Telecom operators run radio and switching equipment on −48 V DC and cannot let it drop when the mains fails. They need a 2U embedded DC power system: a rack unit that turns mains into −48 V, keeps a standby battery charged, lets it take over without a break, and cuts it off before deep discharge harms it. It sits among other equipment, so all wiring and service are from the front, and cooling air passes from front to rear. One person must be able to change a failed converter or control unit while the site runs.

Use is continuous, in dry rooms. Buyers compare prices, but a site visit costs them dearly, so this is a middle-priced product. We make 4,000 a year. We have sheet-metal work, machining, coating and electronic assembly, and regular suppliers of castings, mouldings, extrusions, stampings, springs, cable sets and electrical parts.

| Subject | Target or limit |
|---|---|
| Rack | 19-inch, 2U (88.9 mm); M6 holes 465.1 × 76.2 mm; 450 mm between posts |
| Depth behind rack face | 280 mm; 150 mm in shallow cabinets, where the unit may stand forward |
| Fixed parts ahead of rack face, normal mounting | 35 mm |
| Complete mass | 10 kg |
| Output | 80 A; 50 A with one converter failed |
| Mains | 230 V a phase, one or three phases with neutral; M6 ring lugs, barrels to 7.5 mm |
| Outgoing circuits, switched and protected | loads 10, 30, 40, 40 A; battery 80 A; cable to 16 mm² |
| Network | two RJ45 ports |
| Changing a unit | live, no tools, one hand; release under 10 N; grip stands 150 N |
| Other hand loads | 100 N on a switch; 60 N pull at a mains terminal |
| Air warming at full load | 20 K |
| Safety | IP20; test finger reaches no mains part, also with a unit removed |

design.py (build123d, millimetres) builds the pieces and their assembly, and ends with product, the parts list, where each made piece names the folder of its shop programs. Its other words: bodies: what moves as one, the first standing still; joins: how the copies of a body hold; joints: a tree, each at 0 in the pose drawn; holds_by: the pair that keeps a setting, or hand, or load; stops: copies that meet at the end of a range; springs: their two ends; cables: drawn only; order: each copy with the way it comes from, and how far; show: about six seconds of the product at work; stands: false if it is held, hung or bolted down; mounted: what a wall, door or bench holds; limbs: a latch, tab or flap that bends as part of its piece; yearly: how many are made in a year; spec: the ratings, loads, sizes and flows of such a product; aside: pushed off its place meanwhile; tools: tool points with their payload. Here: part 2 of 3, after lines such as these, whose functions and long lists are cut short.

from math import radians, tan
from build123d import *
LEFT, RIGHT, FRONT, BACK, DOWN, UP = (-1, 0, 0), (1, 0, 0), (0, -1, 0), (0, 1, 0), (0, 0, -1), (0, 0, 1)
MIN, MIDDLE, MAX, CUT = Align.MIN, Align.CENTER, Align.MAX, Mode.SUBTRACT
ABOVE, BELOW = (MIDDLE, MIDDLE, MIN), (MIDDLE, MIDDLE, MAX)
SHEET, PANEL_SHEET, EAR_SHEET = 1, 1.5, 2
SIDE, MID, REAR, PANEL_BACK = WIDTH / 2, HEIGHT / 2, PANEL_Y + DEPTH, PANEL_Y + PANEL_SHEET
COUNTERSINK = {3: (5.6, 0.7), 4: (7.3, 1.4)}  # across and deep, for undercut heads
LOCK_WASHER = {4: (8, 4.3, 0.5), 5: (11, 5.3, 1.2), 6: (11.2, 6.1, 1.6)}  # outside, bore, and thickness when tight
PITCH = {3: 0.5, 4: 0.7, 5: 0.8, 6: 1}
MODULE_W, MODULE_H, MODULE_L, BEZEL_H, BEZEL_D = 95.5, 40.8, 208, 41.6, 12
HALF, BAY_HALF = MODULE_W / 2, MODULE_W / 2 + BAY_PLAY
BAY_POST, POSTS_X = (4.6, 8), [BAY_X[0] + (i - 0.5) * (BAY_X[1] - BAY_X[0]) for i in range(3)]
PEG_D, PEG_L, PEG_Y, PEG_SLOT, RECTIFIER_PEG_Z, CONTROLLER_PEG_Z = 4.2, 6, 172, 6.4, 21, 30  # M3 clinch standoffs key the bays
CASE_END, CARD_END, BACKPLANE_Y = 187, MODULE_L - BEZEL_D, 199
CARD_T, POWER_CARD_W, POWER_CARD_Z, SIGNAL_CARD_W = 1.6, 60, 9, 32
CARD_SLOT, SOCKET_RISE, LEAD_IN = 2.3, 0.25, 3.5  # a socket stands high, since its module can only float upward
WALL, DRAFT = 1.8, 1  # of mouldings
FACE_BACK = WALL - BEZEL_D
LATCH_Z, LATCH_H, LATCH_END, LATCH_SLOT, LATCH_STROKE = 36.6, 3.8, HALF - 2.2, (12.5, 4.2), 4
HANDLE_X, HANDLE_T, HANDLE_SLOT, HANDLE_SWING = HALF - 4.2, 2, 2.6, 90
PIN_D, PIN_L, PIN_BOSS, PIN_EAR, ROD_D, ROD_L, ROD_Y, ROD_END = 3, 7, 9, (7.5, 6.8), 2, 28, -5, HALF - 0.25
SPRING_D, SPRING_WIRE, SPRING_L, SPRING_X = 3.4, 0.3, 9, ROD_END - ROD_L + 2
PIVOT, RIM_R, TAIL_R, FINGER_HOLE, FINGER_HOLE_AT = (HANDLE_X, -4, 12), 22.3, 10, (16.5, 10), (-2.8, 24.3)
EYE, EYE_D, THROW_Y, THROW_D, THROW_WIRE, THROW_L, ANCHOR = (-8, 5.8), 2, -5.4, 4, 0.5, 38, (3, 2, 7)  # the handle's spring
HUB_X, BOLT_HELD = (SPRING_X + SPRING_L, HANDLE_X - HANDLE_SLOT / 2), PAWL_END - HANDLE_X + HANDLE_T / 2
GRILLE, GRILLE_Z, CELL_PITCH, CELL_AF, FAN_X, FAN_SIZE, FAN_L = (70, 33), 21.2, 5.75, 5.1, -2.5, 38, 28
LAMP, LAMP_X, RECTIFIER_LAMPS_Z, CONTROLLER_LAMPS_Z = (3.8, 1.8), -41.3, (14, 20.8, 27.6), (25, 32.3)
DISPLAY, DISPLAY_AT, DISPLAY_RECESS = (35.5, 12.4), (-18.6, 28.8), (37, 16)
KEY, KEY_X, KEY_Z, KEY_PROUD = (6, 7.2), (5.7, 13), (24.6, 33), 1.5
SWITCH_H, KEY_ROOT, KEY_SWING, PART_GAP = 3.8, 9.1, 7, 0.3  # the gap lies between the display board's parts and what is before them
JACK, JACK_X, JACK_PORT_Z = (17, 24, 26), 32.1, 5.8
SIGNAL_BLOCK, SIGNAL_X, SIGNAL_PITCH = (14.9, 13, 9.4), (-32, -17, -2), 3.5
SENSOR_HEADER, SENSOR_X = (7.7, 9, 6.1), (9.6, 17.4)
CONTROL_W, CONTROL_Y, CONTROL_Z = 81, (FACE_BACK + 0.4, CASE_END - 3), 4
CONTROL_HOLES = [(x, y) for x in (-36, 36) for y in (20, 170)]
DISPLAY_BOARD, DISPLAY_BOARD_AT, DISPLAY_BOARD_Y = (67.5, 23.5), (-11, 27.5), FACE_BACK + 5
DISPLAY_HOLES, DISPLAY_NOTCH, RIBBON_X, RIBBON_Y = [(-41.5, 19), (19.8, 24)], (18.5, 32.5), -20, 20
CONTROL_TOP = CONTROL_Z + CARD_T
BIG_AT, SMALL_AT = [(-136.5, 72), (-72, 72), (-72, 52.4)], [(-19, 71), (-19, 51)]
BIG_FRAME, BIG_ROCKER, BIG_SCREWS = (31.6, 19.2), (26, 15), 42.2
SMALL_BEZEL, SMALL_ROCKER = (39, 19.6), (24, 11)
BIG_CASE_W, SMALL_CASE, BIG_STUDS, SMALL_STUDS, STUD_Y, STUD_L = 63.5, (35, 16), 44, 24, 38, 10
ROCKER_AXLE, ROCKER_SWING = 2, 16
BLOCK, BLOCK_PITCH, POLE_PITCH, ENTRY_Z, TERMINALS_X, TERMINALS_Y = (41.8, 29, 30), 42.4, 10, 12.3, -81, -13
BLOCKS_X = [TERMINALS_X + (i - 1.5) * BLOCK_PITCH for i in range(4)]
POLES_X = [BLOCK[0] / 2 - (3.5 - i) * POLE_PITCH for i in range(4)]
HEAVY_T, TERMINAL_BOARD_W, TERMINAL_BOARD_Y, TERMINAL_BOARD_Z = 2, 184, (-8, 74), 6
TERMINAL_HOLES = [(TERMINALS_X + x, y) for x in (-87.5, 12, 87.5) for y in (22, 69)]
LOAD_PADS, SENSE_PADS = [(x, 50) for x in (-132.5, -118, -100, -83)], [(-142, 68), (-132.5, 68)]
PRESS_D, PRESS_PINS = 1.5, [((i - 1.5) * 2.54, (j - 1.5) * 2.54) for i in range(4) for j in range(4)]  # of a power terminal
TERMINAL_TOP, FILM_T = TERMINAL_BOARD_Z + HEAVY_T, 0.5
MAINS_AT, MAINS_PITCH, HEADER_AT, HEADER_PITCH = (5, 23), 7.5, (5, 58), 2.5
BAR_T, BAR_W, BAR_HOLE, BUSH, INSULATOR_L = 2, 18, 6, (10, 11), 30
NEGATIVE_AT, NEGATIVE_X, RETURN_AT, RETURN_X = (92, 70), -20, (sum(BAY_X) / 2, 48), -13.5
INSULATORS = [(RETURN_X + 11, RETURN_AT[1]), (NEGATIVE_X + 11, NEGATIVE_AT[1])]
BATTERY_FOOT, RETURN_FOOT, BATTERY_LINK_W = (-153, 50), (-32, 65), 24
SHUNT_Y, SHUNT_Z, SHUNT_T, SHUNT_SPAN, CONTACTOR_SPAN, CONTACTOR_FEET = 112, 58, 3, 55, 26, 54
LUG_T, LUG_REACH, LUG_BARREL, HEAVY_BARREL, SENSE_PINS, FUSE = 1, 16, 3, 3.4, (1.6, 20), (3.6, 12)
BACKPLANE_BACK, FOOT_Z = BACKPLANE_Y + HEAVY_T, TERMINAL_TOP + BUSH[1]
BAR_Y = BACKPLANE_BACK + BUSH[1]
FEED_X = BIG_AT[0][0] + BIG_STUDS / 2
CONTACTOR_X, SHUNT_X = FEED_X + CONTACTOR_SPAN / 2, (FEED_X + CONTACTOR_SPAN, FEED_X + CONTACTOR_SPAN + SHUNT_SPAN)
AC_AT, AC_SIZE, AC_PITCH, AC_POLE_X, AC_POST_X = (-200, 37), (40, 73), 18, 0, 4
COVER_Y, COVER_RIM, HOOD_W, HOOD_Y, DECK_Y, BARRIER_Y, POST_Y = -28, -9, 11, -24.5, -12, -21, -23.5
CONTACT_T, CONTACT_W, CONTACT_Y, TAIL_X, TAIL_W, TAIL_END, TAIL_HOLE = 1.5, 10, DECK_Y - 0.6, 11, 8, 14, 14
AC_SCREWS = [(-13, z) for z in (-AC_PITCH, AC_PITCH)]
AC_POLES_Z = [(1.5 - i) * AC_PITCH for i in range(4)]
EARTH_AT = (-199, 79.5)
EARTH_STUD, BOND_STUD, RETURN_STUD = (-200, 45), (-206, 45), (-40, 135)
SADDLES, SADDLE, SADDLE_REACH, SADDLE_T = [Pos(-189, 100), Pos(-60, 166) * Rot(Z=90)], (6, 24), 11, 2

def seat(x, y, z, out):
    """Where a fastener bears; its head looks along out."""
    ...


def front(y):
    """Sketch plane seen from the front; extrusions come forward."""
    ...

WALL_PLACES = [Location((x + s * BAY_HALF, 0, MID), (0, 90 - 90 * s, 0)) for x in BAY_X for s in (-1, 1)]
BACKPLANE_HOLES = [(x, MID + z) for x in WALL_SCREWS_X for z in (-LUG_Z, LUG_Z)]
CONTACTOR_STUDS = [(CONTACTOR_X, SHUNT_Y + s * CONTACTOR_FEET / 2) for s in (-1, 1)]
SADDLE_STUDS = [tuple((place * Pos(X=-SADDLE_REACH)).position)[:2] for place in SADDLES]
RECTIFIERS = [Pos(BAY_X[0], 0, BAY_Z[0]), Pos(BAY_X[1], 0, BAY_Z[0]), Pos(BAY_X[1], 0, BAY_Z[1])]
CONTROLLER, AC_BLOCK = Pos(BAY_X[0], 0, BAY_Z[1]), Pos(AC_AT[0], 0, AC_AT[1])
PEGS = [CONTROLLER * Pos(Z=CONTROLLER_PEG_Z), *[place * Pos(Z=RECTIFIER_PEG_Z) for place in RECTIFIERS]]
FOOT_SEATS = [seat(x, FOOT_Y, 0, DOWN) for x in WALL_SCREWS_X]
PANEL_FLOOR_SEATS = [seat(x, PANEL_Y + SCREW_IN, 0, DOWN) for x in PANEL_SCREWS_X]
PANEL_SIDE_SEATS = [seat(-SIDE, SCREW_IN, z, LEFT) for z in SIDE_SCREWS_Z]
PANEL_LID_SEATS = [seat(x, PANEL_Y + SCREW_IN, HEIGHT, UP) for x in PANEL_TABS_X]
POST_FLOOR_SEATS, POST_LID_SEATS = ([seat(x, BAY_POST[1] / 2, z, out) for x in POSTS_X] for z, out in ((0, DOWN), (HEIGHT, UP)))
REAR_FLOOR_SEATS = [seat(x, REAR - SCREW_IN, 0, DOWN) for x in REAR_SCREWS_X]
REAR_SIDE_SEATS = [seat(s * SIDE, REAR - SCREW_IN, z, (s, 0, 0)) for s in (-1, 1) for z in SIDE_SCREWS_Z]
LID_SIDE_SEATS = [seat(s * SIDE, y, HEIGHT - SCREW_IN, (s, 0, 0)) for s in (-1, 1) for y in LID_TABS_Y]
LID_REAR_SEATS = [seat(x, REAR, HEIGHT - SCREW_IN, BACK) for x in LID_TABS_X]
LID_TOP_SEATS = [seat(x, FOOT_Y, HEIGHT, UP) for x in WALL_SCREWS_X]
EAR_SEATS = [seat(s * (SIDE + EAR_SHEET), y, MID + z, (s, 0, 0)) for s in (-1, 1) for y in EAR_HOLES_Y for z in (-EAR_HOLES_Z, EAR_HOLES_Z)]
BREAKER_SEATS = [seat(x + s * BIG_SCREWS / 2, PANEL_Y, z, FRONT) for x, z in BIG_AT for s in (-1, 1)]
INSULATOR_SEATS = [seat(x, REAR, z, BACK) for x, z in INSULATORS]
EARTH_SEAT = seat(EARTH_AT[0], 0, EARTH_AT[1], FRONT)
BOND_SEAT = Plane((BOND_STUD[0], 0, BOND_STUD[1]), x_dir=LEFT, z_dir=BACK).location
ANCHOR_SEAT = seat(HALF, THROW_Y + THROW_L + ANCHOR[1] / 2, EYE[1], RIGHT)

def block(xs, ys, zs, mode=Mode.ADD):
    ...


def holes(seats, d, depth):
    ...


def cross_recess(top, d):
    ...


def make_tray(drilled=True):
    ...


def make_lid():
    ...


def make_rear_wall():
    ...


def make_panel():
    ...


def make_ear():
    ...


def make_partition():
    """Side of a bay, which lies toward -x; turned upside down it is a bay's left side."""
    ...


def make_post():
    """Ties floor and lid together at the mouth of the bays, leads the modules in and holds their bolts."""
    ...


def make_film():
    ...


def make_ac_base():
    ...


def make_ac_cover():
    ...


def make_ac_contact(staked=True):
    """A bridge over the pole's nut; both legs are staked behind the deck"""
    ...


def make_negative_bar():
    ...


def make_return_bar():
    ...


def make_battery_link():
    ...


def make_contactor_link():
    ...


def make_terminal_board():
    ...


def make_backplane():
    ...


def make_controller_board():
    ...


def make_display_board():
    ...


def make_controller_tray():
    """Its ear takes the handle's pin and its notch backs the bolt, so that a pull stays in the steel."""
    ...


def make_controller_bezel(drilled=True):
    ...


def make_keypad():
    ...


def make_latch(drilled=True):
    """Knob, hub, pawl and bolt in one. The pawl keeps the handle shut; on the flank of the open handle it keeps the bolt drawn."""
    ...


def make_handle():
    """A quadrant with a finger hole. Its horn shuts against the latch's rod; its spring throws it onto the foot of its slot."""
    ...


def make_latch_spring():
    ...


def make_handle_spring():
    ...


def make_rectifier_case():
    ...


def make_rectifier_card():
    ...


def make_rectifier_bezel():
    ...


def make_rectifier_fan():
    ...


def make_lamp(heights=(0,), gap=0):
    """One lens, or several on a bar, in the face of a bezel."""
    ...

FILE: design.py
# Bought: breakers, about the rocker's axle, which lies in the back of the panel

def rocker_pocket(size):
    w, h = size
    block((-w / 2 - 0.5, w / 2 + 0.5), (-10, ROCKER_AXLE), (-h / 2 - 0.2, h / 2 + 0.2), CUT)
    Cylinder(1.05, h + 2.6, mode=CUT)

def breaker_terminals(span, studs):
    """Two M5 studs, or two tapped bushes."""
    with Locations(*[seat(s * span / 2, STUD_Y - PANEL_BACK, 0, BACK) for s in (-1, 1)]):
        Cylinder(5, 2, align=BELOW)
        Cylinder(2.5, STUD_L, align=ABOVE if studs else BELOW, mode=Mode.ADD if studs else CUT)


def make_big_breaker():
    with BuildPart() as breaker:
        Box(BIG_CASE_W, STUD_Y - PANEL_BACK - 2, BIG_FRAME[1], align=(MIDDLE, MIN, MIDDLE))
        with BuildSketch(front(0)):
            RectangleRounded(*BIG_FRAME, 0.8)
        extrude(amount=5)
        chamfer(breaker.edges().group_by(Axis.Y)[0], 0.5)
        rocker_pocket(BIG_ROCKER)
        holes([seat(s * BIG_SCREWS / 2, 0, 0, FRONT) for s in (-1, 1)], 3, 7)
        breaker_terminals(BIG_STUDS, True)
    return breaker.part


def make_small_breaker():
    (w, h), face = SMALL_CASE, -PANEL_SHEET - 1.8
    with BuildPart() as breaker:
        with BuildSketch(front(-PANEL_SHEET)):
            RectangleRounded(*SMALL_BEZEL, 0.8)
        extrude(amount=1.8)
        chamfer(breaker.edges().group_by(Axis.Y)[0], 0.5)
        block((-w / 2, w / 2), (-PANEL_SHEET, STUD_Y - PANEL_BACK - 2), (-h / 2, h / 2))
        with BuildSketch() as guard:
            Polygon((-13, face), (-10, face - 3.5), (10, face - 3.5), (13, face), align=None)
            fillet(guard.vertices().group_by(Axis.Y)[0], 4)
        extrude(amount=h / 2, both=True)
        with BuildSketch():
            Polygon((w / 2, 0.15), (w / 2 + 0.7, 0.15), (w / 2, 6), align=None)  # barbs behind the panel and its coat
            mirror(about=Plane.YZ)
        extrude(amount=4, both=True)
        with Locations((0, 6, 0)), GridLocations(w - 3.5, 0, 2, 1):
            Box(1.5, 12, h, mode=CUT)
        rocker_pocket(SMALL_ROCKER)
        breaker_terminals(SMALL_STUDS, False)
    return breaker.part


def make_rocker(size):
    w, h = size
    with BuildPart() as rocker:
        with BuildSketch():
            Circle(ROCKER_AXLE)
            for turn, along in ((0, MIN), (ROCKER_SWING, MAX)):
                with Locations(Rot(Z=turn) * Pos(Y=ROCKER_AXLE)):
                    Rectangle(w / 2, ROCKER_AXLE + 3.8, align=(along, MAX))
        extrude(amount=h / 2, both=True)
        Cylinder(1, h + 2.4)
    return rocker.part


# Bought: terminals and sockets, without their contacts and solder pins

def make_dc_terminal():
    w, d, h = BLOCK
    with BuildPart() as terminal:
        Box(w, d, h, align=(MIDDLE, MIN, MIN))
        with BuildSketch(front(d)):
            with Locations(*[(x, 0) for x in POLES_X]):
                Rectangle(POLE_PITCH - 1.4, 1.2, align=(MIDDLE, MIN))
        extrude(amount=d, mode=CUT)
        with BuildSketch(front(0)):
            with Locations(*[(x - POLE_PITCH / 2, h / 2) for x in POLES_X]):
                Rectangle(0.3, h)  # seams between the poles
        extrude(amount=-0.4, mode=CUT)
        with Locations(*[seat(x, 0, ENTRY_Z, FRONT) for x in POLES_X]):
            CounterSinkHole(3.7, 4.6, 18, 30)
        add(make_dc_clamps(), mode=CUT)
        with BuildSketch(front(0)):
            with Locations(*[(x, 21) for x in POLES_X]):
                Rectangle(5.7, 5.5)  # for a screwdriver that opens the clamp
        extrude(amount=-9, taper=8, mode=CUT)
    return terminal.part


def make_dc_clamps():
    with BuildPart() as clamps:
        block((POLES_X[0] - 4.2, POLES_X[-1] + 4.2), (6, 7), (ENTRY_Z - 0.2, ENTRY_Z + 1))
    return clamps.part


def make_socket(card_w):
    """Card-edge socket, about the middle of its slot; the backplane is behind it."""
    mouth = CASE_END + 0.5
    with BuildPart() as socket:
        block((-card_w / 2 - 3, card_w / 2 + 3), (mouth, BACKPLANE_Y), (-4.5, 4.5))
        block((-card_w / 2 - 0.2, card_w / 2 + 0.2), (mouth, CARD_END + 0.5), (-CARD_SLOT / 2, CARD_SLOT / 2), CUT)
        with BuildSketch(front(mouth)):
            Rectangle(card_w + 3.6, CARD_SLOT + 3.2)
        extrude(amount=-1.6, taper=45, mode=CUT)
    return socket.part


def make_network_jack():
    with BuildPart() as jack:
        Box(*JACK, align=(MIDDLE, MIN, MIN))
        for s in (-1, 1):  # two RJ45 jacks, latches outward
            z = JACK[2] / 2 + s * JACK_PORT_Z
            block((-5.95, 5.95), (0, 8.7), (z - 3.4, z + 3.4), CUT)
            block((-3.15, 3.15), (0, 11), (z - s * 3.4, z + s * 4.9), CUT)
            block((-2.03, 2.03), (0, 11), (z, z + s * 6.6), CUT)
            block((-3.15, 3.15), (2.4, 11), (z, z + s * 6.6), CUT)
    return jack.part


def make_link_lamp():
    with BuildPart() as lamp:
        Box(3.2, 0.3, 1.8, align=(MIDDLE, MAX, MIDDLE))
    return lamp.part


def make_signal_terminal():
    with BuildPart() as terminal:
        Box(*SIGNAL_BLOCK, align=(MIDDLE, MIN, MIN))
        with BuildSketch(front(0)):
            with Locations((0, 1.9)), GridLocations(SIGNAL_PITCH, 0, 4, 1):
                Circle(1.2)
            with Locations((0, 8.3)), GridLocations(SIGNAL_PITCH, 0, 4, 1):
                Rectangle(2.4, 0.8)
        extrude(amount=-6, mode=CUT)
        add(make_signal_buttons(), mode=CUT)
    return terminal.part


def make_signal_buttons():
    with BuildPart() as buttons:
        with BuildSketch(front(1)):
            with Locations((0, 5.3)), GridLocations(SIGNAL_PITCH, 0, 4, 1):
                Rectangle(2.9, 3.4)
                Circle(0.5, mode=CUT)
        extrude(amount=2)
        block((-2 * SIGNAL_PITCH, 2 * SIGNAL_PITCH), (1, 2), (4, 6.6))
    return buttons.part


def make_sensor_header():
    w, d, h = SENSOR_HEADER
    with BuildPart() as header:
        Box(w, d, h, align=(MIDDLE, MIN, MIN))
        block((0.8 - w / 2, w / 2 - 0.8), (0, d - 2), (0.8, h - 0.9), CUT)
        block((-1.8, 1.8), (0, 4), (1, h), CUT)
        with Locations((0, d - 2, h / 2)), GridLocations(HEADER_PITCH, 0, 2, 1):
            Box(0.6, 5, 0.6, align=(MIDDLE, MAX, MIDDLE))
    return header.part


def make_box(w, d, h):
    with BuildPart() as part:
        Box(w, d, h, align=ABOVE)
    return part.part


def make_wire_terminal(w, pitch, poles, h):
    with BuildPart() as terminal:
        Box(w, pitch * poles + 1, h, align=ABOVE)
        with Locations((0, 0, h)), GridLocations(0, pitch, 1, poles):
            Cylinder(pitch / 4, 2, align=BELOW, mode=CUT)
    return terminal.part


def make_bush():
    with BuildPart() as bush:
        Box(BUSH[0], BUSH[0], BUSH[1], align=ABOVE)
        holes([Pos(Z=BUSH[1])], 5, 9)
        with Locations(*PRESS_PINS):
            Cylinder(PRESS_D / 2 + 0.04, HEAVY_T + 1, align=BELOW)
    return bush.part

# Bought: battery path and hardware

def make_contactor():
    top = SHUNT_Z - SHEET
    with BuildPart() as contactor:
        with BuildSketch():
            SlotOverall(CONTACTOR_FEET + 12, 16, rotation=90)
            with GridLocations(0, CONTACTOR_FEET, 1, 2):
                Circle(2.25, mode=CUT)
        extrude(amount=4)
        Cylinder(20, top - 3, align=ABOVE)
        with Locations((0, 0, top)), GridLocations(CONTACTOR_SPAN, 0, 2, 1):
            Cylinder(6, 3, align=BELOW)
            Cylinder(2.5, 10, align=BELOW, mode=CUT)
    return contactor.part


def make_shunt():
    with BuildPart() as shunt:
        with BuildSketch():
            Rectangle(SHUNT_SPAN + BAR_W, BAR_W)
            with GridLocations(SHUNT_SPAN, 0, 2, 1):
                Circle(2.75, mode=CUT)
        extrude(amount=SHUNT_T)
        with Locations((0, 0, SHUNT_T)), GridLocations(SENSE_PINS[1], 0, 2, 1):
            Cylinder(SENSE_PINS[0] / 2, 4, align=ABOVE)
    return shunt.part


def make_insulator():
    with BuildPart() as insulator:
        with BuildSketch():
            RegularPolygon(6, 6, major_radius=False)
        extrude(amount=INSULATOR_L)
        holes([seat(0, 0, 0, DOWN), seat(0, 0, INSULATOR_L, UP)], 3, 8)
    return insulator.part


def make_lug(d, barrel=LUG_BARREL):
    """Ring lug; its barrel points to -y."""
    with BuildPart() as lug:
        with BuildSketch():
            Circle(5)
            Rectangle(2 * barrel - 2, LUG_REACH, align=(MIDDLE, MAX))
            Circle(d / 2 + 0.15, mode=CUT)
        extrude(amount=LUG_T)
        with Locations(seat(0, -LUG_REACH, barrel, BACK)):
            Cylinder(barrel, 8, align=ABOVE)
    return lug.part


def make_ring(outside, bore, length, align=ABOVE):
    """Washers as they lie when tight; standoffs and the insert without clinch head or knurl"""
    with BuildPart() as ring:
        Cylinder(outside / 2, length, align=align)
        Hole(bore / 2)
    return ring.part


def make_pin(d, length):
    """Pins and studs, without knurl or clinch head"""
    with BuildPart() as pin:
        Cylinder(d / 2, length, align=ABOVE)
    return pin.part


def make_anchor():
    d, neck, length = ANCHOR
    with BuildPart() as anchor:
        Cylinder(neck / 2, length, align=BELOW)
        Cylinder(d / 2, SHEET + 0.5, align=BELOW)
        with Locations((0, 0, -length)):
            Cylinder(d / 2, 0.7, align=ABOVE)
    return anchor.part


def make_clinch_nut():
    with BuildPart() as nut:
        Cylinder(8.7 / 2, 2, align=ABOVE)
        Cylinder(6.4 / 2, 0.9, align=BELOW)
        Cylinder(2.5, 6, mode=CUT)
    return nut.part


def make_nut(d):
    flats, height = {4: (7, 3.2), 5: (8, 4.7), 6: (10, 5.2)}[d]
    with BuildPart() as nut:
        with BuildSketch():
            RegularPolygon(flats / 2, 6, major_radius=False)
            Circle(d / 2, mode=CUT)
        extrude(amount=height)
    return nut.part


def make_pan_screw(d, length):
    across, height = {2.2: (4.2, 1.8), 2.5: (5, 2.1), 2.9: (5.5, 2.4), 3: (5.6, 2.4), 5: (9.5, 3.7), 6: (10, 3.9)}[d]
    with BuildPart() as screw:
        Cylinder(across / 2, height, align=ABOVE)
        fillet(screw.edges().sort_by(Axis.Z)[-1], height / 2)
        Cylinder(d / 2, length, align=BELOW)
        cross_recess(height, d)
    return screw.part


def make_terminal_screw(d, length):
    across, _, thick = LOCK_WASHER[d]
    with BuildPart() as screw:
        with Locations((0, 0, thick)):
            add(make_pan_screw(d, length))
        Cylinder(across / 2, thick, align=ABOVE)
    return screw.part


def make_weld_nut():
    with BuildPart() as nut:
        Box(10, 10, 5, align=ABOVE)
        Hole(3)
    return nut.part


def make_saddle():
    w, h = SADDLE
    with BuildPart() as saddle:
        block((-SADDLE_REACH - 6, w), (-6, 6), (0, SADDLE_T))
        holes([Pos(-SADDLE_REACH, 0, SADDLE_T)], 4.2, SADDLE_T)
        Box(w + 3, 5, h + 5, align=ABOVE)
        block((-w / 2, w / 2), (-3, 3), (3, 3 + h), CUT)
    return saddle.part


def make_flat_screw(d, length):
    across, deep = COUNTERSINK[d]
    with BuildPart() as screw:
        Cone(across / 2 - deep, across / 2, deep, align=BELOW)
        Cylinder(d / 2, length, align=BELOW)
        cross_recess(0, d)
    return screw.part


def on_stud(at, span, side, lift):
    """On a breaker's rear stud, with -y downward."""
    return Plane((at[0] + side * span / 2, STUD_Y + lift, at[1]), x_dir=LEFT, z_dir=BACK).location


def on_backplane(x, z):
    return Pos(x, BACKPLANE_Y, z) * Rot(X=90)


EARTH_LUGS = [Pos(*EARTH_STUD, SHEET) * Rot(Z=180), Pos(*EARTH_STUD, SHEET + LUG_T), BOND_SEAT * Pos(Z=PANEL_SHEET)]
NUT_SEATS = [*[Pos(x, y, SHEET + 4) for x, y in CONTACTOR_STUDS], *[lug * Pos(Z=LUG_T) for lug in EARTH_LUGS[1:]],
             *[Pos(x, y, SHEET + SADDLE_T) for x, y in SADDLE_STUDS]]
RETURN_LUGS = [Pos(*RETURN_FOOT, FOOT_Z + BAR_T) * Rot(Z=180), Pos(*RETURN_STUD, SHEET)]  # their wire earths the positive pole
FEED_LUG = Pos(FEED_X, SHUNT_Y, SHUNT_Z + BAR_T) * Rot(Z=180)  # the controller's supply from the battery's side of the contactor
SENSE_FUSES = [Pos(sum(SHUNT_X) / 2 + s * SENSE_PINS[1] / 2, SHUNT_Y, SHUNT_Z + SHUNT_T) for s in (-1, 1)]
LOAD_LUGS = [on_stud(SMALL_AT[0], SMALL_STUDS, 1, 0) * Rot(Z=-45), on_stud(SMALL_AT[1], SMALL_STUDS, 1, 0),
             on_stud(BIG_AT[1], BIG_STUDS, -1, 0) * Rot(Z=-45), on_stud(BIG_AT[2], BIG_STUDS, -1, 0)]
STUD_SEATS = [*[place * Pos(Z=LUG_T) for place in LOAD_LUGS[2:]], *[on_stud(at, BIG_STUDS, 1, BAR_T) for at in BIG_AT[::-1]], on_stud(BIG_AT[0], BIG_STUDS, -1, BAR_T),
              RETURN_LUGS[1] * Pos(Z=LUG_T)]


if __name__ == "__main__":
    partition, ear, contact, latch, handle = make_partition(), make_ear(), make_ac_contact(), make_latch(), make_handle()
    chassis_screw, long_screw, ear_screw = make_flat_screw(3, 4), make_flat_screw(3, 6), make_flat_screw(4, 6)
    board_screw, short_screw, bar_screw, pole_screw = make_pan_screw(3, 6), make_pan_screw(3, 5), make_terminal_screw(5, 10), make_terminal_screw(6, 10)
    base_screw, display_screw, nut4, nut5, nut6 = make_pan_screw(2.9, 9.5), make_pan_screw(2.2, 6.5), make_nut(4), make_nut(5), make_nut(6)
    standoff, low_standoff, stud = make_ring(4.2, 3, TERMINAL_BOARD_Z), make_ring(4.2, 3, CONTROL_Z), make_pin(4, 10)
    big, small, big_rocker, small_rocker = make_big_breaker(), make_small_breaker(), make_rocker(BIG_ROCKER), make_rocker(SMALL_ROCKER)
    terminal, clamp, bush, insulator, lug, washer = make_dc_terminal(), make_dc_clamps(), make_bush(), make_insulator(), make_lug(5), make_ring(*LOCK_WASHER[5])
    earth_lug, heavy_lug, toothed_washer, saddle = make_lug(4), make_lug(5, HEAVY_BARREL), make_ring(*LOCK_WASHER[4]), make_saddle()
    post, peg, fuse = make_post(), make_ring(PEG_D, 3, PEG_L), make_ring(FUSE[0], SENSE_PINS[0], FUSE[1])
    case, card, bezel, fan = make_rectifier_case(), make_rectifier_card(), make_rectifier_bezel(), make_rectifier_fan()
    socket, lenses, lamp, link_lamp = make_socket(POWER_CARD_W), make_lamp(RECTIFIER_LAMPS_Z), make_lamp(gap=PART_GAP), make_link_lamp()
    signal, button, sensor, switch = make_signal_terminal(), make_signal_buttons(), make_sensor_header(), make_box(4.5, 4.5, SWITCH_H)
    breakers = [Pos(x, PANEL_BACK, z) for x, z in BIG_AT + SMALL_AT]
    blocks = [Pos(x, TERMINALS_Y, TERMINAL_TOP) for x in BLOCKS_X]
    ports = CONTROLLER * Pos(0, -BEZEL_D, CONTROL_TOP)
    display_board = CONTROLLER * front(DISPLAY_BOARD_Y).location
    assembly = Compound(children=[
        Location() * make_tray(),  # Tray-1
        Location() * make_lid(),  # Lid-1
        Location() * make_rear_wall(),  # Rear wall-1
        Location() * make_panel(),  # Panel-1
        *[Location((0, 0, MID), (0, turn, 0)) * ear for turn in (180, 0)],  # Ear
        *[place * partition for place in WALL_PLACES],  # Partition
        *[place * seat(-BAY_HALF - SHEET, PEG_Y, 0, RIGHT) * peg for place in PEGS],  # Key pin
        *[Pos(x, BAY_POST[1] / 2, SHEET) * post for x in POSTS_X],  # Post
        *[s * chassis_screw for s in FOOT_SEATS + PANEL_FLOOR_SEATS + PANEL_SIDE_SEATS + REAR_FLOOR_SEATS + REAR_SIDE_SEATS],  # Chassis screw
        *[s * chassis_screw for s in LID_SIDE_SEATS + LID_REAR_SEATS + LID_TOP_SEATS + PANEL_LID_SEATS],  # Chassis screw
        *[s * long_screw for s in BREAKER_SEATS + INSULATOR_SEATS + POST_FLOOR_SEATS + POST_LID_SEATS],  # Long screw
        *[s * ear_screw for s in EAR_SEATS],  # Ear screw
        *[Pos(x, y) * standoff for x, y in TERMINAL_HOLES],  # Standoff
        *[Pos(x, y) * stud for x, y in [*CONTACTOR_STUDS, EARTH_STUD]],  # Stud
        BOND_SEAT * stud,  # Stud-4
        *[Pos(x, y) * stud for x, y in SADDLE_STUDS],  # Stud
        Pos(*RETURN_STUD) * make_pin(5, 10),  # Return stud-1
        *[place * Pos(Z=SHEET) * saddle for place in SADDLES],  # Wire saddle
        Pos(Z=SHEET) * make_film(),  # Insulating film-1

        AC_BLOCK * make_ac_base(),  # AC base-1
        AC_BLOCK * make_ac_cover(),  # AC cover-1
        *[AC_BLOCK * Pos(Z=z) * contact for z in AC_POLES_Z],  # AC contact
        *[AC_BLOCK * Plane((AC_POLE_X, CONTACT_Y, z), x_dir=RIGHT, z_dir=BACK).location * nut6 for z in AC_POLES_Z],  # Pole nut
        *[AC_BLOCK * seat(AC_POLE_X, CONTACT_Y - CONTACT_T, z, FRONT) * pole_screw for z in AC_POLES_Z],  # Pole screw
        *[AC_BLOCK * seat(x, PANEL_SHEET, z, BACK) * base_screw for x, z in AC_SCREWS],  # Base screw
        AC_BLOCK * seat(AC_POST_X, POST_Y, 0, FRONT) * make_ring(3.5, 2.5, 4, BELOW),  # Insert-1
        AC_BLOCK * seat(AC_POST_X, POST_Y - WALL, 0, FRONT) * make_pan_screw(2.5, 6),  # Cover screw-1
        EARTH_SEAT * make_ring(12, 6.4, 1.6),  # Earth washer-1
        EARTH_SEAT * Pos(Z=1.6) * make_ring(*LOCK_WASHER[6]),  # Lock washer-1
        EARTH_SEAT * Pos(Z=3.2) * make_pan_screw(6, 12),  # Earth screw-1
        Plane((EARTH_AT[0], PANEL_SHEET, EARTH_AT[1]), x_dir=RIGHT, z_dir=BACK).location * make_weld_nut(),  # Weld nut-1

        breakers[0] * big,  # Battery breaker-1
        breakers[0] * big_rocker,  # Battery rocker-1
        *[place * big for place in breakers[1:3]],  # Breaker 40 A
        *[place * big_rocker for place in breakers[1:3]],  # Rocker 40 A
        breakers[3] * small,  # Breaker 10 A-1
        breakers[3] * small_rocker,  # Rocker 10 A-1
        breakers[4] * small,  # Breaker 30 A-1
        breakers[4] * small_rocker,  # Rocker 30 A-1
        Pos(Z=TERMINAL_BOARD_Z) * make_terminal_board(),  # Terminal board-1
        *[place * terminal for place in blocks],  # DC terminal
        *[place * clamp for place in blocks],  # DC clamp
        *[Pos(x, y, TERMINAL_TOP) * bush for x, y in (BATTERY_FOOT, RETURN_FOOT)],  # Power terminal
        *[Pos(x, y, TERMINAL_TOP) * board_screw for x, y in TERMINAL_HOLES],  # Board screw

        front(BACKPLANE_BACK).location * make_backplane(),  # Backplane-1
        *[place * Pos(Z=POWER_CARD_Z + SOCKET_RISE) * socket for place in RECTIFIERS],  # Power socket
        CONTROLLER * Pos(Z=CONTROL_Z + CARD_T / 2 + SOCKET_RISE) * make_socket(SIGNAL_CARD_W),  # Signal socket-1
        on_backplane(*MAINS_AT) * make_wire_terminal(13, MAINS_PITCH, 5, 16),  # Mains terminal-1
        on_backplane(*HEADER_AT) * make_wire_terminal(6, HEADER_PITCH, 7, 10),  # Sense connector-1
        *[Plane((x, BACKPLANE_BACK, z), x_dir=RIGHT, z_dir=BACK).location * bush for x, z in (RETURN_AT, NEGATIVE_AT)],  # Power terminal
        *[seat(x, BACKPLANE_BACK, z, BACK) * board_screw for x, z in BACKPLANE_HOLES],  # Board screw

        Location() * make_return_bar(),  # Return busbar-1
        Location() * make_negative_bar(),  # Negative busbar-1
        Location() * make_battery_link(),  # Battery link-1
        Location() * make_contactor_link(),  # Contactor link-1
        *[s * Pos(Z=-SHEET - INSULATOR_L) * insulator for s in INSULATOR_SEATS],  # Insulator
        *[seat(x, BAR_Y, z, FRONT) * board_screw for x, z in INSULATORS],  # Board screw
        Pos(CONTACTOR_X, SHUNT_Y, SHEET) * make_contactor(),  # Contactor-1
        Pos(sum(SHUNT_X) / 2, SHUNT_Y, SHUNT_Z) * make_shunt(),  # Shunt-1
        seat(SHUNT_X[1], SHUNT_Y, SHUNT_Z - BAR_T, DOWN) * make_clinch_nut(),  # Clinch nut-1
        *[seat(x, BAR_Y + BAR_T, z, BACK) * bar_screw for x, z in (RETURN_AT, NEGATIVE_AT)],  # Bar screw
        RETURN_LUGS[0] * Pos(Z=LUG_T) * bar_screw,  # Bar screw-3
        Pos(*BATTERY_FOOT, FOOT_Z + BAR_T) * bar_screw,  # Bar screw-4
        FEED_LUG * Pos(Z=LUG_T) * bar_screw,  # Bar screw-5
        *[Pos(x, SHUNT_Y, SHUNT_Z + SHUNT_T) * bar_screw for x in SHUNT_X],  # Bar screw
        *[on_stud(at, SMALL_STUDS, side, lift) * bar_screw for side, lift in ((1, LUG_T), (-1, BAR_T)) for at in SMALL_AT],  # Bar screw
        *[place * lug for place in LOAD_LUGS[:2]],  # Load lug
        *[place * heavy_lug for place in LOAD_LUGS[2:] + RETURN_LUGS],  # Heavy lug
        FEED_LUG * lug,  # Fused lug-1
        *[place * fuse for place in SENSE_FUSES],  # Sense fuse
        *[place * earth_lug for place in EARTH_LUGS],  # Earth lug
        *[place * washer for place in STUD_SEATS],  # Stud washer
        *[place * Pos(Z=LOCK_WASHER[5][2]) * nut5 for place in STUD_SEATS],  # Stud nut
        *[place * toothed_washer for place in NUT_SEATS],  # Toothed washer
        *[place * Pos(Z=LOCK_WASHER[4][2]) * nut4 for place in NUT_SEATS[:2]],  # Contactor nut
        *[place * Pos(Z=LOCK_WASHER[4][2]) * nut4 for place in NUT_SEATS[2:4]],  # Earth nut
        *[place * Pos(Z=LOCK_WASHER[4][2]) * nut4 for place in NUT_SEATS[4:]],  # Saddle nut

        CONTROLLER * make_controller_tray(),  # Controller tray-1
        CONTROLLER * make_controller_bezel(),  # Controller bezel-1
        CONTROLLER * Pos(Z=CONTROL_Z) * make_controller_board(),  # Controller board-1
        *[CONTROLLER * Pos(x, y) * low_standoff for x, y in CONTROL_HOLES],  # Low standoff
        *[CONTROLLER * Pos(x, y, CONTROL_TOP) * short_screw for x, y in CONTROL_HOLES],  # Short screw
        ports * Pos(X=JACK_X) * make_network_jack(),  # Network jack-1
        *[ports * Pos(JACK_X - 5.3, 0, JACK[2] / 2 + z) * link_lamp for z in (-11, 11)],  # Yellow lens
        *[ports * Pos(JACK_X + 5.3, 0, JACK[2] / 2 + z) * link_lamp for z in (-11, 11)],  # Green lens
        *[ports * Pos(X=x) * signal for x in SIGNAL_X],  # Signal terminal

        *[ports * Pos(X=x) * button for x in SIGNAL_X],  # Signal button
        *[ports * Pos(X=x) * sensor for x in SENSOR_X],  # Sensor header
        display_board * Pos(Z=-CARD_T) * make_display_board(),  # Display board-1
        display_board * Pos(*DISPLAY_AT) * make_box(38.5, 18, DISPLAY_BOARD_Y - FACE_BACK - PART_GAP),  # Display-1
        *[display_board * Pos(x, z) * switch for x in KEY_X for z in KEY_Z],  # Key switch
        *[CONTROLLER * Pos(Z=z) * lamp for z in CONTROLLER_LAMPS_Z],  # Status LED
        CONTROLLER * make_keypad(),  # Keypad-1
        *[CONTROLLER * seat(x, DISPLAY_BOARD_Y + CARD_T, z, BACK) * display_screw for x, z in DISPLAY_HOLES],  # Display screw
        CONTROLLER * latch,  # Latch-1
        CONTROLLER * handle,  # Handle-1
        CONTROLLER * seat(SPRING_X, ROD_Y, LATCH_Z, RIGHT) * make_latch_spring(),  # Latch spring-1
        CONTROLLER * seat(ROD_END, ROD_Y, LATCH_Z, LEFT) * make_pin(ROD_D, ROD_L),  # Latch rod-1
        CONTROLLER * seat(HALF, *PIVOT[1:], LEFT) * make_pin(PIN_D, PIN_L),  # Handle pin-1
        CONTROLLER * seat(HANDLE_X, THROW_Y, EYE[1], BACK) * make_handle_spring(),  # Handle spring-1
        CONTROLLER * ANCHOR_SEAT * make_anchor(),  # Spring anchor-1

        *[place * case for place in RECTIFIERS],  # Rectifier
        *[place * card for place in RECTIFIERS],  # Rectifier card
        *[place * bezel for place in RECTIFIERS],  # Rectifier bezel
        *[place * lenses for place in RECTIFIERS],  # Rectifier LED
        *[place * seat(FAN_X, 1, MODULE_H / 2, BACK) * fan for place in RECTIFIERS],  # Rectifier fan
        *[place * latch for place in RECTIFIERS],  # Rectifier latch
        *[place * handle for place in RECTIFIERS],  # Rectifier handle
    ])


def copies(piece, first, last=None):
    """Copies 1 to first, or first to last."""
    return [f"{piece}-{i}" for i in (range(first, last + 1) if last else range(1, first + 1))]


def put(names, way, travel=20):
    return {"put": names if isinstance(names, list) else [names], "from": way, "travel": travel}


def nuts(first, last):
    return [put(copies(piece, first, last), BACK, 12) for piece in ("Stud washer", "Stud nut")]


def made(name, material, finish, **flags):
    return {name: {"folder": name.lower().replace(" ", "_"), "material": material, "finish": finish, **flags}}


def unit(bought, finishes, grams=None, threads=None, inside=None):
    """A bought unit in its parts; the first has the mass, the threads and the inside's finish."""
    parts = {name: {"bought": bought, "finish": finish} for name, finish in finishes.items()}
    next(iter(parts.values())).update({k: v for k, v in (("grams", grams), ("threads", threads), ("inside", inside)) if v})
    return parts


def thread(d, start, end, male=False):
    return {"male": male, "d": d, "pitch": PITCH[d], "from": start, "to": end}


def flat_screw(name, d, length):
    return unit(f"countersunk screw M{d}x{length}, undercut head, cross recess, locking patch", {name: "blackened steel"},
                threads=[thread(d, (0, 0, -COUNTERSINK[d][1]), (0, 0, -length), True)])


def terminal_screw(name, d, length, finish):
    return unit(f"pan screw M{d}x{length} with captive spring washer", {name: finish}, threads=[thread(d, (0, 0, 0), (0, 0, LOCK_WASHER[d][2] - length), True)])


def breaker(amps, case, rocker):
    big, y = amps > 30, STUD_Y - PANEL_BACK
    span, reach, grams = (BIG_STUDS, STUD_L, 90) if big else (SMALL_STUDS, -STUD_L, 35)
    poles = [thread(5, (s * span / 2, y, 0), (s * span / 2, y + reach, 0), big) for s in (-1, 1)]
    inserts = [thread(3, (s * BIG_SCREWS / 2, 0, 0), (s * BIG_SCREWS / 2, 7, 0)) for s in (-1, 1) if big]
    return unit(f"hydraulic-magnetic rocker circuit breaker {amps} A 80 V DC", {case: BLACK, rocker: BLACK}, grams, poles + inserts)


def wire(d, colour, *points, body="frame"):
    return {"d": d, "finish": f"{colour} plastic", "through": [[body, list(at), list(way)] for at, way in points]}


def from_lug(place, barrel=LUG_BARREL):
    return (place * Pos(0, -LUG_REACH, barrel)).position, -Plane(place).y_dir


def key_limb(name, x, side):
    z, half = sum(KEY_Z) / 2, (KEY_X[1] - KEY_X[0]) / 2
    low, high = sorted((z, z + side * (KEY_ROOT - 0.5)))
    return {"name": name, "of": "Keypad-1", "box": [[x - half, -BEZEL_D - KEY_PROUD, low], [x + half, DISPLAY_BOARD_Y - SWITCH_H, high]],
            "at": list(CONTROLLER.position + (x, FACE_BACK, z + side * KEY_ROOT)), "axis": [side, 0, 0], "range": [0, KEY_SWING]}


def module_joints(name, place, latch, handle):
    at = lambda *point: list((place * Pos(*point)).position)
    free = {f"{name} latch": BOLT_HELD, f"{name} handle": HANDLE_SWING}  # the open handle keeps the bolt drawn
    return [{"name": name, "type": "slide", "on": "frame", "moves": name, "at": at(0, 0, 0), "axis": FRONT, "range": [0, CARD_END], "comes_out": True, "after": free},
            {"name": f"{name} latch", "type": "slide", "on": name, "moves": f"{name} latch", "at": at(LATCH_END, ROD_Y, LATCH_Z), "axis": LEFT, "range": [0, LATCH_STROKE]},
            {"name": f"{name} handle", "type": "hinge", "on": name, "moves": f"{name} handle", "at": at(*PIVOT), "axis": RIGHT, "range": [0, HANDLE_SWING],
             "after": {f"{name} latch": LATCH_STROKE}, "holds_by": [latch, handle]}]


STEEL, BLACK = "galvanised steel DX51D", "#1c1d20 plastic"
RECTIFIER = "sealed rectifier module 230 V AC to 53.5 V 30 A, 67 W loss, fused, handle of S355MC, with fan 38 x 28 12 V 6 W 20 CFM 400 Pa"  # one fan a module
BREAKERS = {"battery": ("Battery breaker-1", "Battery rocker-1"), "load 3": ("Breaker 40 A-1", "Rocker 40 A-1"), "load 4": ("Breaker 40 A-2", "Rocker 40 A-2"),
            "load 1": ("Breaker 10 A-1", "Rocker 10 A-1"), "load 2": ("Breaker 30 A-1", "Rocker 30 A-1")}
RECTIFIER_PARTS = ("Rectifier", "Rectifier card", "Rectifier bezel", "Rectifier LED", "Rectifier fan", "Rectifier latch", "Rectifier handle")
ON_DISPLAY_BOARD = ["Display-1", *copies("Key switch", 4), *copies("Status LED", 2)]
ON_CONTROLLER_BOARD = ["Network jack-1", *copies("Signal terminal", 3), *copies("Sensor header", 2)]
IN_FLOOR = [*copies("Standoff", 6), *copies("Stud", 3), *copies("Stud", 5, 6), "Return stud-1"]
ON_BACKPLANE = [*copies("Power socket", 3), "Signal socket-1", "Mains terminal-1", "Sense connector-1"]
JACK_PARTS = ["Network jack-1", *copies("Yellow lens", 2), *copies("Green lens", 2)]
LOAD_WAYS = [[((-15, 22, 13), LEFT), ((-97, 29, 30), (-0.95, 0.3, 0))], [((-29, 41, 13), LEFT), ((-89, 32, 34), (-0.95, 0.3, 0))],
             [((-78, 49, 40), (-0.35, 0.55, -0.75))], []]  # loads 1 and 2 pass before load 4's wire, load 3 behind it
mains_pole = lambda i: ((MAINS_AT[0], BACKPLANE_Y - 14, MAINS_AT[1] + (2 - i) * MAINS_PITCH), BACK)
saddled = lambda i: [(place.position + (0, 0, (25.5, 21.5, 17.5, 12.5, 7)[i]), way) for place, way in zip(SADDLES, (BACK, RIGHT))]
sense_pole = lambda i: ((HEADER_AT[0], BACKPLANE_Y - 8, HEADER_AT[1] + (3 - i) * HEADER_PITCH), BACK)

product = {
    "name": "2U embedded -48 V DC power system",
    "yearly": 4000,
    "pieces": {
        **made("Tray", STEEL, "#26272a paint"), **made("Lid", STEEL, "#26272a paint"), **made("Rear wall", STEEL, "#26272a paint"),
        **made("Panel", STEEL, "#1c1d20 paint"), **made("Ear", "steel DC01", "#1c1d20 paint"),
        **made("Partition", STEEL, "zinc steel"), **made("Post", "aluminium 6063-T6", "aluminium"), **made("Insulating film", "PC V0", BLACK),
        **made("AC base", "PBT-GF30 V0", BLACK), **made("AC cover", "PC V0", "clear"), **made("AC contact", "brass C260", "tin", set=True),
        **made("Return busbar", "copper", "#1c1d20 paint"), **made("Negative busbar", "copper", "tin"),  # epoxy powder on the return bar, its joints masked and tinned
        **made("Battery link", "copper", "copper"), **made("Contactor link", "copper", "tin"),  # the bare link is tinned at its ends
        **made("Terminal board", "FR4", "green"), **made("Backplane", "FR4", "green"),
        **made("Controller board", "FR4", "green"), **made("Display board", "FR4", "green"),
        **made("Controller tray", STEEL, "zinc steel"), **made("Controller bezel", "PC-ABS V0", BLACK), **made("Keypad", "silicone", "#c4ccd8 plastic"),
        **made("Latch", "acetal (POM)", "#e2e6ea plastic"), **made("Handle", "steel S355MC", "blackened steel"), **made("Latch spring", "stainless spring steel 301", "stainless steel"),
        **made("Handle spring", "stainless spring steel 301", "stainless steel"),
        **unit(RECTIFIER, dict(zip(RECTIFIER_PARTS, ("zinc steel", "gold", BLACK, "#20302a plastic", "#303236 plastic", "#e2e6ea plastic", BLACK))), 1100),
        **breaker(80, "Battery breaker", "Battery rocker"), **breaker(40, "Breaker 40 A", "Rocker 40 A"),
        **breaker(10, "Breaker 10 A", "Rocker 10 A"), **breaker(30, "Breaker 30 A", "Rocker 30 A"),
        **unit("PCB spring terminal block, 4 poles, 10 mm pitch, 16 mm2, 76 A", {"DC terminal": "#4fbf7f plastic", "DC clamp": "tin"}, 60),
        **unit("press-fit PCB power terminal M5, 16 pins, 120 A", {"Power terminal": "tin"}, 7, [thread(5, (0, 0, BUSH[1]), (0, 0, BUSH[1] - 9))]),
        **unit("card-edge power socket, 250 V AC 16 A and 60 V DC 40 A", {"Power socket": BLACK}, 15),
        **unit("card-edge socket, 2 x 12 poles, 2.54 mm pitch", {"Signal socket": BLACK}, 6),
        **unit("PCB spring terminal block, 5 poles, 7.5 mm pitch, 400 V 41 A", {"Mains terminal": "#4fbf7f plastic"}, 18),
        **unit("wire-to-board connector, 7 poles, 2.5 mm pitch", {"Sense connector": "white plastic"}, 2),
        **unit("magnetically latching DC contactor 100 A, pulsed coil 48 V 200 ohm, reversed to open", {"Contactor": BLACK}, 190,
               [thread(5, (s * CONTACTOR_SPAN / 2, 0, SHUNT_Z - SHEET), (s * CONTACTOR_SPAN / 2, 0, SHUNT_Z - SHEET - 10)) for s in (-1, 1)]),
        **unit("manganin shunt 100 A 50 mV", {"Shunt": "copper"}, 35),
        **unit("standoff insulator M3 x 30", {"Insulator": "#9a2a20 plastic"}, 7,
               [thread(3, (0, 0, 0), (0, 0, 8)), thread(3, (0, 0, INSULATOR_L), (0, 0, INSULATOR_L - 8))]),
        **unit("crimp ring lug M5, 6 mm2", {"Load lug": "tin"}, 3), **unit("crimp ring lug M4, 6 mm2", {"Earth lug": "tin"}),
        **unit("crimp ring lug M5, 10 mm2", {"Heavy lug": "tin"}, 4), **unit("ring lug M5 with in-line fuse 2 A 125 V DC", {"Fused lug": "tin"}, 3),
        **unit("leaded fuse 0.5 A 125 V DC in a solder sleeve", {"Sense fuse": BLACK}, 0.5),
        **unit("shielded RJ45 jack 2 x 1 with link lights", {"Network jack": "nickel", "Yellow lens": "#d8c060 plastic", "Green lens": "#3fa080 plastic"}, 12, inside=BLACK),
        **unit("PCB push-button terminal block, 4 poles, 3.5 mm pitch", {"Signal terminal": BLACK, "Signal button": "white plastic"}, 3),
        **unit("right-angle header, 2 poles, 2.5 mm pitch", {"Sensor header": "#ece8dc plastic"}, 0.4),
        **unit("LCD module 128 x 48, I2C, 3.3 V", {"Display": "#7fa583 plastic"}, 6),
        **unit("tact switch 4.5 x 4.5 x 3.8", {"Key switch": BLACK}, 0.2), **unit("LED 2 x 4, 2 V 5 mA", {"Status LED": "#20302a plastic"}, 0.2),
        **flat_screw("Chassis screw", 3, 4), **flat_screw("Long screw", 3, 6), **flat_screw("Ear screw", 4, 6),
        **terminal_screw("Pole screw", 6, 10, "nickel"), **terminal_screw("Bar screw", 5, 10, "zinc steel"),
        **unit("cheese-head screw ISO 7048 M6x12", {"Earth screw": "zinc steel"}, threads=[thread(6, (0, 0, 0), (0, 0, -12), True)]),
        **unit("square weld nut DIN 928 M6", {"Weld nut": "steel"}, threads=[thread(6, (0, 0, 0), (0, 0, 5))]),
        **unit("spring lock washer M6", {"Lock washer": "zinc steel"}), **unit("conical spring washer DIN 6796 M5", {"Stud washer": "zinc steel"}),
        **unit("toothed lock washer DIN 6798 M4", {"Toothed washer": "zinc steel"}), **unit("screw-mount wire saddle, nylon V0", {"Wire saddle": "white plastic"}, 1.5),
        **{name: {"bought": size, "finish": "zinc steel"} for name, size in {
            "Board screw": "ISO7045 M3x6", "Short screw": "ISO7045 M3x5", "Cover screw": "ISO7045 M2.5x6",
            "Base screw": "TAPPING 2.9x9.5", "Display screw": "TAPPING 2.2x6.5", "Contactor nut": "ISO4032 M4", "Earth nut": "ISO4032 M4", "Stud nut": "ISO4032 M5",
            "Pole nut": "ISO4032 M6", "Earth washer": "ISO7089 M6", "Standoff": "STANDOFF M3x6", "Low standoff": "STANDOFF M3x4", "Stud": "STUD M4x10",
            "Clinch nut": "CLINCH M5", "Return stud": "STUD M5x10", "Saddle nut": "ISO4032 M4", "Key pin": "STANDOFF M3x6"}.items()},
        **unit("steel pin 2 x 28 for plastics, knurled at one end", {"Latch rod": "zinc steel"}, 0.7),
        **unit("steel pin 3 x 7 for plastics, knurled at one end", {"Handle pin": "zinc steel"}, 0.4),
        **unit("self-clinching spring anchor 3 x 7, knurled shank, with neck and head", {"Spring anchor": "stainless steel"}, 0.3),
        "Insert": {"bought": "INSERT M2.5x4"},
    },
    "bodies": {
        "frame": [],
        **{name: [rocker] for name, (_, rocker) in BREAKERS.items()},
        "controller": ["Controller tray-1", "Controller bezel-1", "Controller board-1", "Display board-1", "Keypad-1", "Latch spring-1", "Latch rod-1", "Handle pin-1",
                       "Handle spring-1", "Spring anchor-1", *ON_DISPLAY_BOARD, *ON_CONTROLLER_BOARD, *JACK_PARTS[1:], *copies("Signal button", 3), *copies("Low standoff", 4),
                       *copies("Short screw", 4), *copies("Display screw", 2)],
        "controller latch": ["Latch-1"], "controller handle": ["Handle-1"],
        **{f"rectifier {i}": [f"{part}-{i}" for part in RECTIFIER_PARTS[:4]] for i in (1, 2, 3)},
        **{f"rectifier {i} {part}": [f"Rectifier {part}-{i}"] for i in (1, 2, 3) for part in ("fan", "latch", "handle")},
    },
    "joins": [
        *[[name, "Tray-1", "press"] for name in IN_FLOOR],  # standoffs, studs, key pins and the bar's nut are clinched
        *[[f"Key pin-{i}", f"Partition-{wall}", "press"] for i, wall in enumerate((1, 1, 3, 3), 1)],
        *[[name, "AC base-1", "stake"] for name in copies("AC contact", 4)],
        ["Insert-1", "AC base-1", "press"],  # it is melted in
        ["Stud-4", "Panel-1", "press"], ["Weld nut-1", "Panel-1", "weld"], *[[name, "Shunt-1", "solder"] for name in copies("Sense fuse", 2)],
        *[[name, "Controller tray-1", "press"] for name in [*copies("Low standoff", 4), "Spring anchor-1"]],
        *[[name, "Controller bezel-1", "press"] for name in ("Latch rod-1", "Handle pin-1")],  # the knurl bites, not the shank
        *[[name, "Terminal board-1", "solder"] for name in copies("DC terminal", 4)],
        *[[name, "Backplane-1", "solder"] for name in ON_BACKPLANE],
        *[[f"Power terminal-{i}", "Terminal board-1" if i < 3 else "Backplane-1", "press"] for i in (1, 2, 3, 4)],  # square pins bite in the barrels
        *[[name, "Controller board-1", "solder"] for name in ON_CONTROLLER_BOARD],
        *[[name, "Display board-1", "solder"] for name in ON_DISPLAY_BOARD],
        ["Clinch nut-1", "Negative busbar-1", "press"], ["Insulating film-1", "Tray-1", "glue"],
        ["Breaker 10 A-1", "Panel-1", "snap"], ["Breaker 30 A-1", "Panel-1", "snap"], ["Controller bezel-1", "Controller tray-1", "snap"],
    ],
    "joints": [
        *[{"name": name, "type": "hinge", "on": "frame", "moves": name, "at": [x, PANEL_BACK, z], "axis": DOWN, "range": [0, ROCKER_SWING], "holds_by": list(pair)}
          for (name, pair), (x, z) in zip(BREAKERS.items(), BIG_AT + SMALL_AT)],
        *module_joints("controller", CONTROLLER, "Latch-1", "Handle-1"),
        *[joint for i, place in enumerate(RECTIFIERS, 1) for joint in (
            *module_joints(f"rectifier {i}", place, f"Rectifier latch-{i}", f"Rectifier handle-{i}"),
            {"name": f"fan {i}", "type": "hinge", "on": f"rectifier {i}", "moves": f"rectifier {i} fan", "at": list(place.position + (FAN_X, 0, MODULE_H / 2)), "axis": BACK})],
    ],
    "limbs": [key_limb(name, KEY_X[column], side) for name, column, side in (("up", 0, 1), ("down", 0, -1), ("escape", 1, 1), ("enter", 1, -1))],
    "stops": [
        {"joint": "controller", "at": 0, "between": ["Controller tray-1", "Partition-2"]},
        {"joint": "controller handle", "at": 0, "between": ["Handle-1", "Latch rod-1"]},
        {"joint": "controller handle", "at": HANDLE_SWING, "between": ["Handle-1", "Controller bezel-1"]},
        *[{"joint": "controller latch", "at": at, "between": ["Latch-1", "Controller bezel-1"]} for at in (0, LATCH_STROKE)],
        *[{"joint": f"rectifier {i}", "at": 0, "between": [f"Rectifier-{i}", f"Partition-{wall}"]} for i, wall in ((1, 2), (2, 4), (3, 4))],
    ],
    "springs": [{"copy": "Latch spring-1", "from": ["controller", list(CONTROLLER.position + (SPRING_X, ROD_Y, LATCH_Z))],
                 "to": ["controller latch", list(CONTROLLER.position + (HUB_X[0], ROD_Y, LATCH_Z))]},
                {"copy": "Handle spring-1", "from": ["controller handle", list(CONTROLLER.position + (HANDLE_X, THROW_Y, EYE[1]))],
                 "to": ["controller", list(CONTROLLER.position + (HANDLE_X, THROW_Y + THROW_L, EYE[1]))]}],
    "cables": [  # 3.6 across is 2.5 mm2, 5 is 6 mm2, 6.2 is 10 mm2
        *[wire(5 if colour == "blue" else 3.6, colour, ((AC_AT[0] + TAIL_X, TAIL_END - 1, AC_AT[1] + z), BACK), *saddled(i), mains_pole(i))
          for i, (colour, z) in enumerate(zip(("brown", "black", "grey", "blue"), AC_POLES_Z))],
        wire(5, "#9ac030", from_lug(EARTH_LUGS[0]), *saddled(4), mains_pole(4)),
        wire(5, "#9ac030", from_lug(EARTH_LUGS[2]), (from_lug(EARTH_LUGS[1])[0], BACK)),
        wire(6.2, "#9ac030", from_lug(RETURN_LUGS[0], HEAVY_BARREL), (from_lug(RETURN_LUGS[1], HEAVY_BARREL)[0], BACK)),
        *[wire(d, "blue", from_lug(lug, barrel), *way, ((x, y, TERMINAL_TOP), DOWN))
          for d, barrel, lug, way, (x, y) in zip((5, 5, 6.2, 6.2), [LUG_BARREL] * 2 + [HEAVY_BARREL] * 2, LOAD_LUGS, LOAD_WAYS, LOAD_PADS)],
        *[wire(1.4, "white", (fuse.position + (0, 0, FUSE[1]), UP), ((-20, 150 + 3 * i, 82), RIGHT), sense_pole(i)) for i, fuse in enumerate(SENSE_FUSES)],
        wire(1.6, "blue", from_lug(FEED_LUG), ((-60, 145, 34), RIGHT), ((-10, 145, 33), RIGHT), ((9, 168, 48), BACK), sense_pole(6)),
        *[wire(1.4, "red", ((CONTACTOR_X + 20, SHUNT_Y + y, 25), RIGHT), ((-10, 135 + y, 30), RIGHT), ((5, 160 + y, 50), UP), sense_pole(2 + i)) for i, y in enumerate((-1.5, 1.5))],
        *[wire(1.4, "yellow", ((x, y, TERMINAL_TOP), UP), ((-100, 74 + 2 * i, 25), RIGHT), ((-10, 100 + 2 * i, 30), RIGHT), ((7, 150 + 2 * i, 50), BACK), sense_pole(4 + i))
          for i, (x, y) in enumerate(SENSE_PADS)],
        *[wire(1, "grey", (CONTROLLER.position + (RIBBON_X + i - 4.5, DISPLAY_BOARD_Y + CARD_T, DISPLAY_AT[1] - 4), BACK),
               (CONTROLLER.position + (RIBBON_X + i - 4.5, RIBBON_Y, CONTROL_TOP), DOWN), body="controller") for i in range(10)],  # one flat cable of ten cores
    ],
    "order": [  # wires are left out: they go in with their lugs and boards, before the lid
        {"put": ["Tray-1"]}, put(IN_FLOOR, DOWN), put(["Insulating film-1", *copies("Wire saddle", 2)], UP, 90),

        put(copies("Toothed washer", 5, 6), UP), put(copies("Saddle nut", 2), UP),

        *[{"group": f"keyed wall {i}", "steps": [{"put": [f"Partition-{i}"]}, put(copies("Key pin", i, i + 1), LEFT)]} for i in (1, 3)],
        put("@keyed wall 1", UP, 90), put("@keyed wall 3", UP, 90), put(["Partition-2", "Partition-4"], UP, 90), put(copies("Chassis screw", 4), DOWN),
        put(copies("Post", 3), UP, 90), put(copies("Long screw", 9, 11), DOWN),
        {"group": "backplane", "steps": [{"put": ["Backplane-1"]}, put(ON_BACKPLANE, FRONT), put(copies("Power terminal", 3, 4), BACK)]},
        put("@backplane", BACK, 70), put(copies("Board screw", 7, 14), BACK),
        {"group": "terminals", "steps": [{"put": ["Terminal board-1"]}, put(copies("Power terminal", 2), UP),
                                         *[put([f"DC terminal-{i}", f"DC clamp-{i}"], UP, 40) for i in (1, 2, 3, 4)]]},
        put("@terminals", UP, 90), put(copies("Board screw", 6), UP),
        {"group": "AC block", "steps": [{"put": ["AC base-1"]}, put([*copies("Pole nut", 4), "Insert-1"], FRONT), put(copies("AC contact", 4), FRONT, 40),
                                        put(copies("Pole screw", 4), FRONT)]},
        {"group": "panel", "steps": [{"put": ["Panel-1"]}, put("Weld nut-1", BACK), put("Stud-4", FRONT), put("Earth lug-3", BACK), put("Toothed washer-4", BACK),
                                     put("Earth nut-2", BACK), put("@AC block", FRONT, 30), put(copies("Base screw", 2), BACK),
                                     *[put(list(pair), BACK if i < 3 else FRONT, 70) for i, pair in enumerate(BREAKERS.values())], put(copies("Long screw", 6), FRONT)]},
        put("@panel", FRONT, 80), put(copies("Chassis screw", 5, 7), DOWN), put(copies("Chassis screw", 8, 9), LEFT),
        put("Earth lug-1", UP, 90), put("Earth lug-2", UP, 90), put("Toothed washer-3", UP), put("Earth nut-1", UP),
        put(copies("Load lug", 2) + copies("Heavy lug", 2), BACK), *nuts(1, 2), put(copies("Bar screw", 8, 9), BACK),
        {"group": "return bar", "steps": [{"put": ["Return busbar-1"]}, put("Insulator-1", BACK), put("Board screw-15", FRONT)]},
        {"put": ["@return bar"], "path": [[0, 2, 0], [0, 0, 90]]}, put("Bar screw-1", BACK), put(copies("Heavy lug", 3, 4), UP, 90), put("Bar screw-3", UP),
        put("Stud washer-7", UP), put("Stud nut-7", UP),
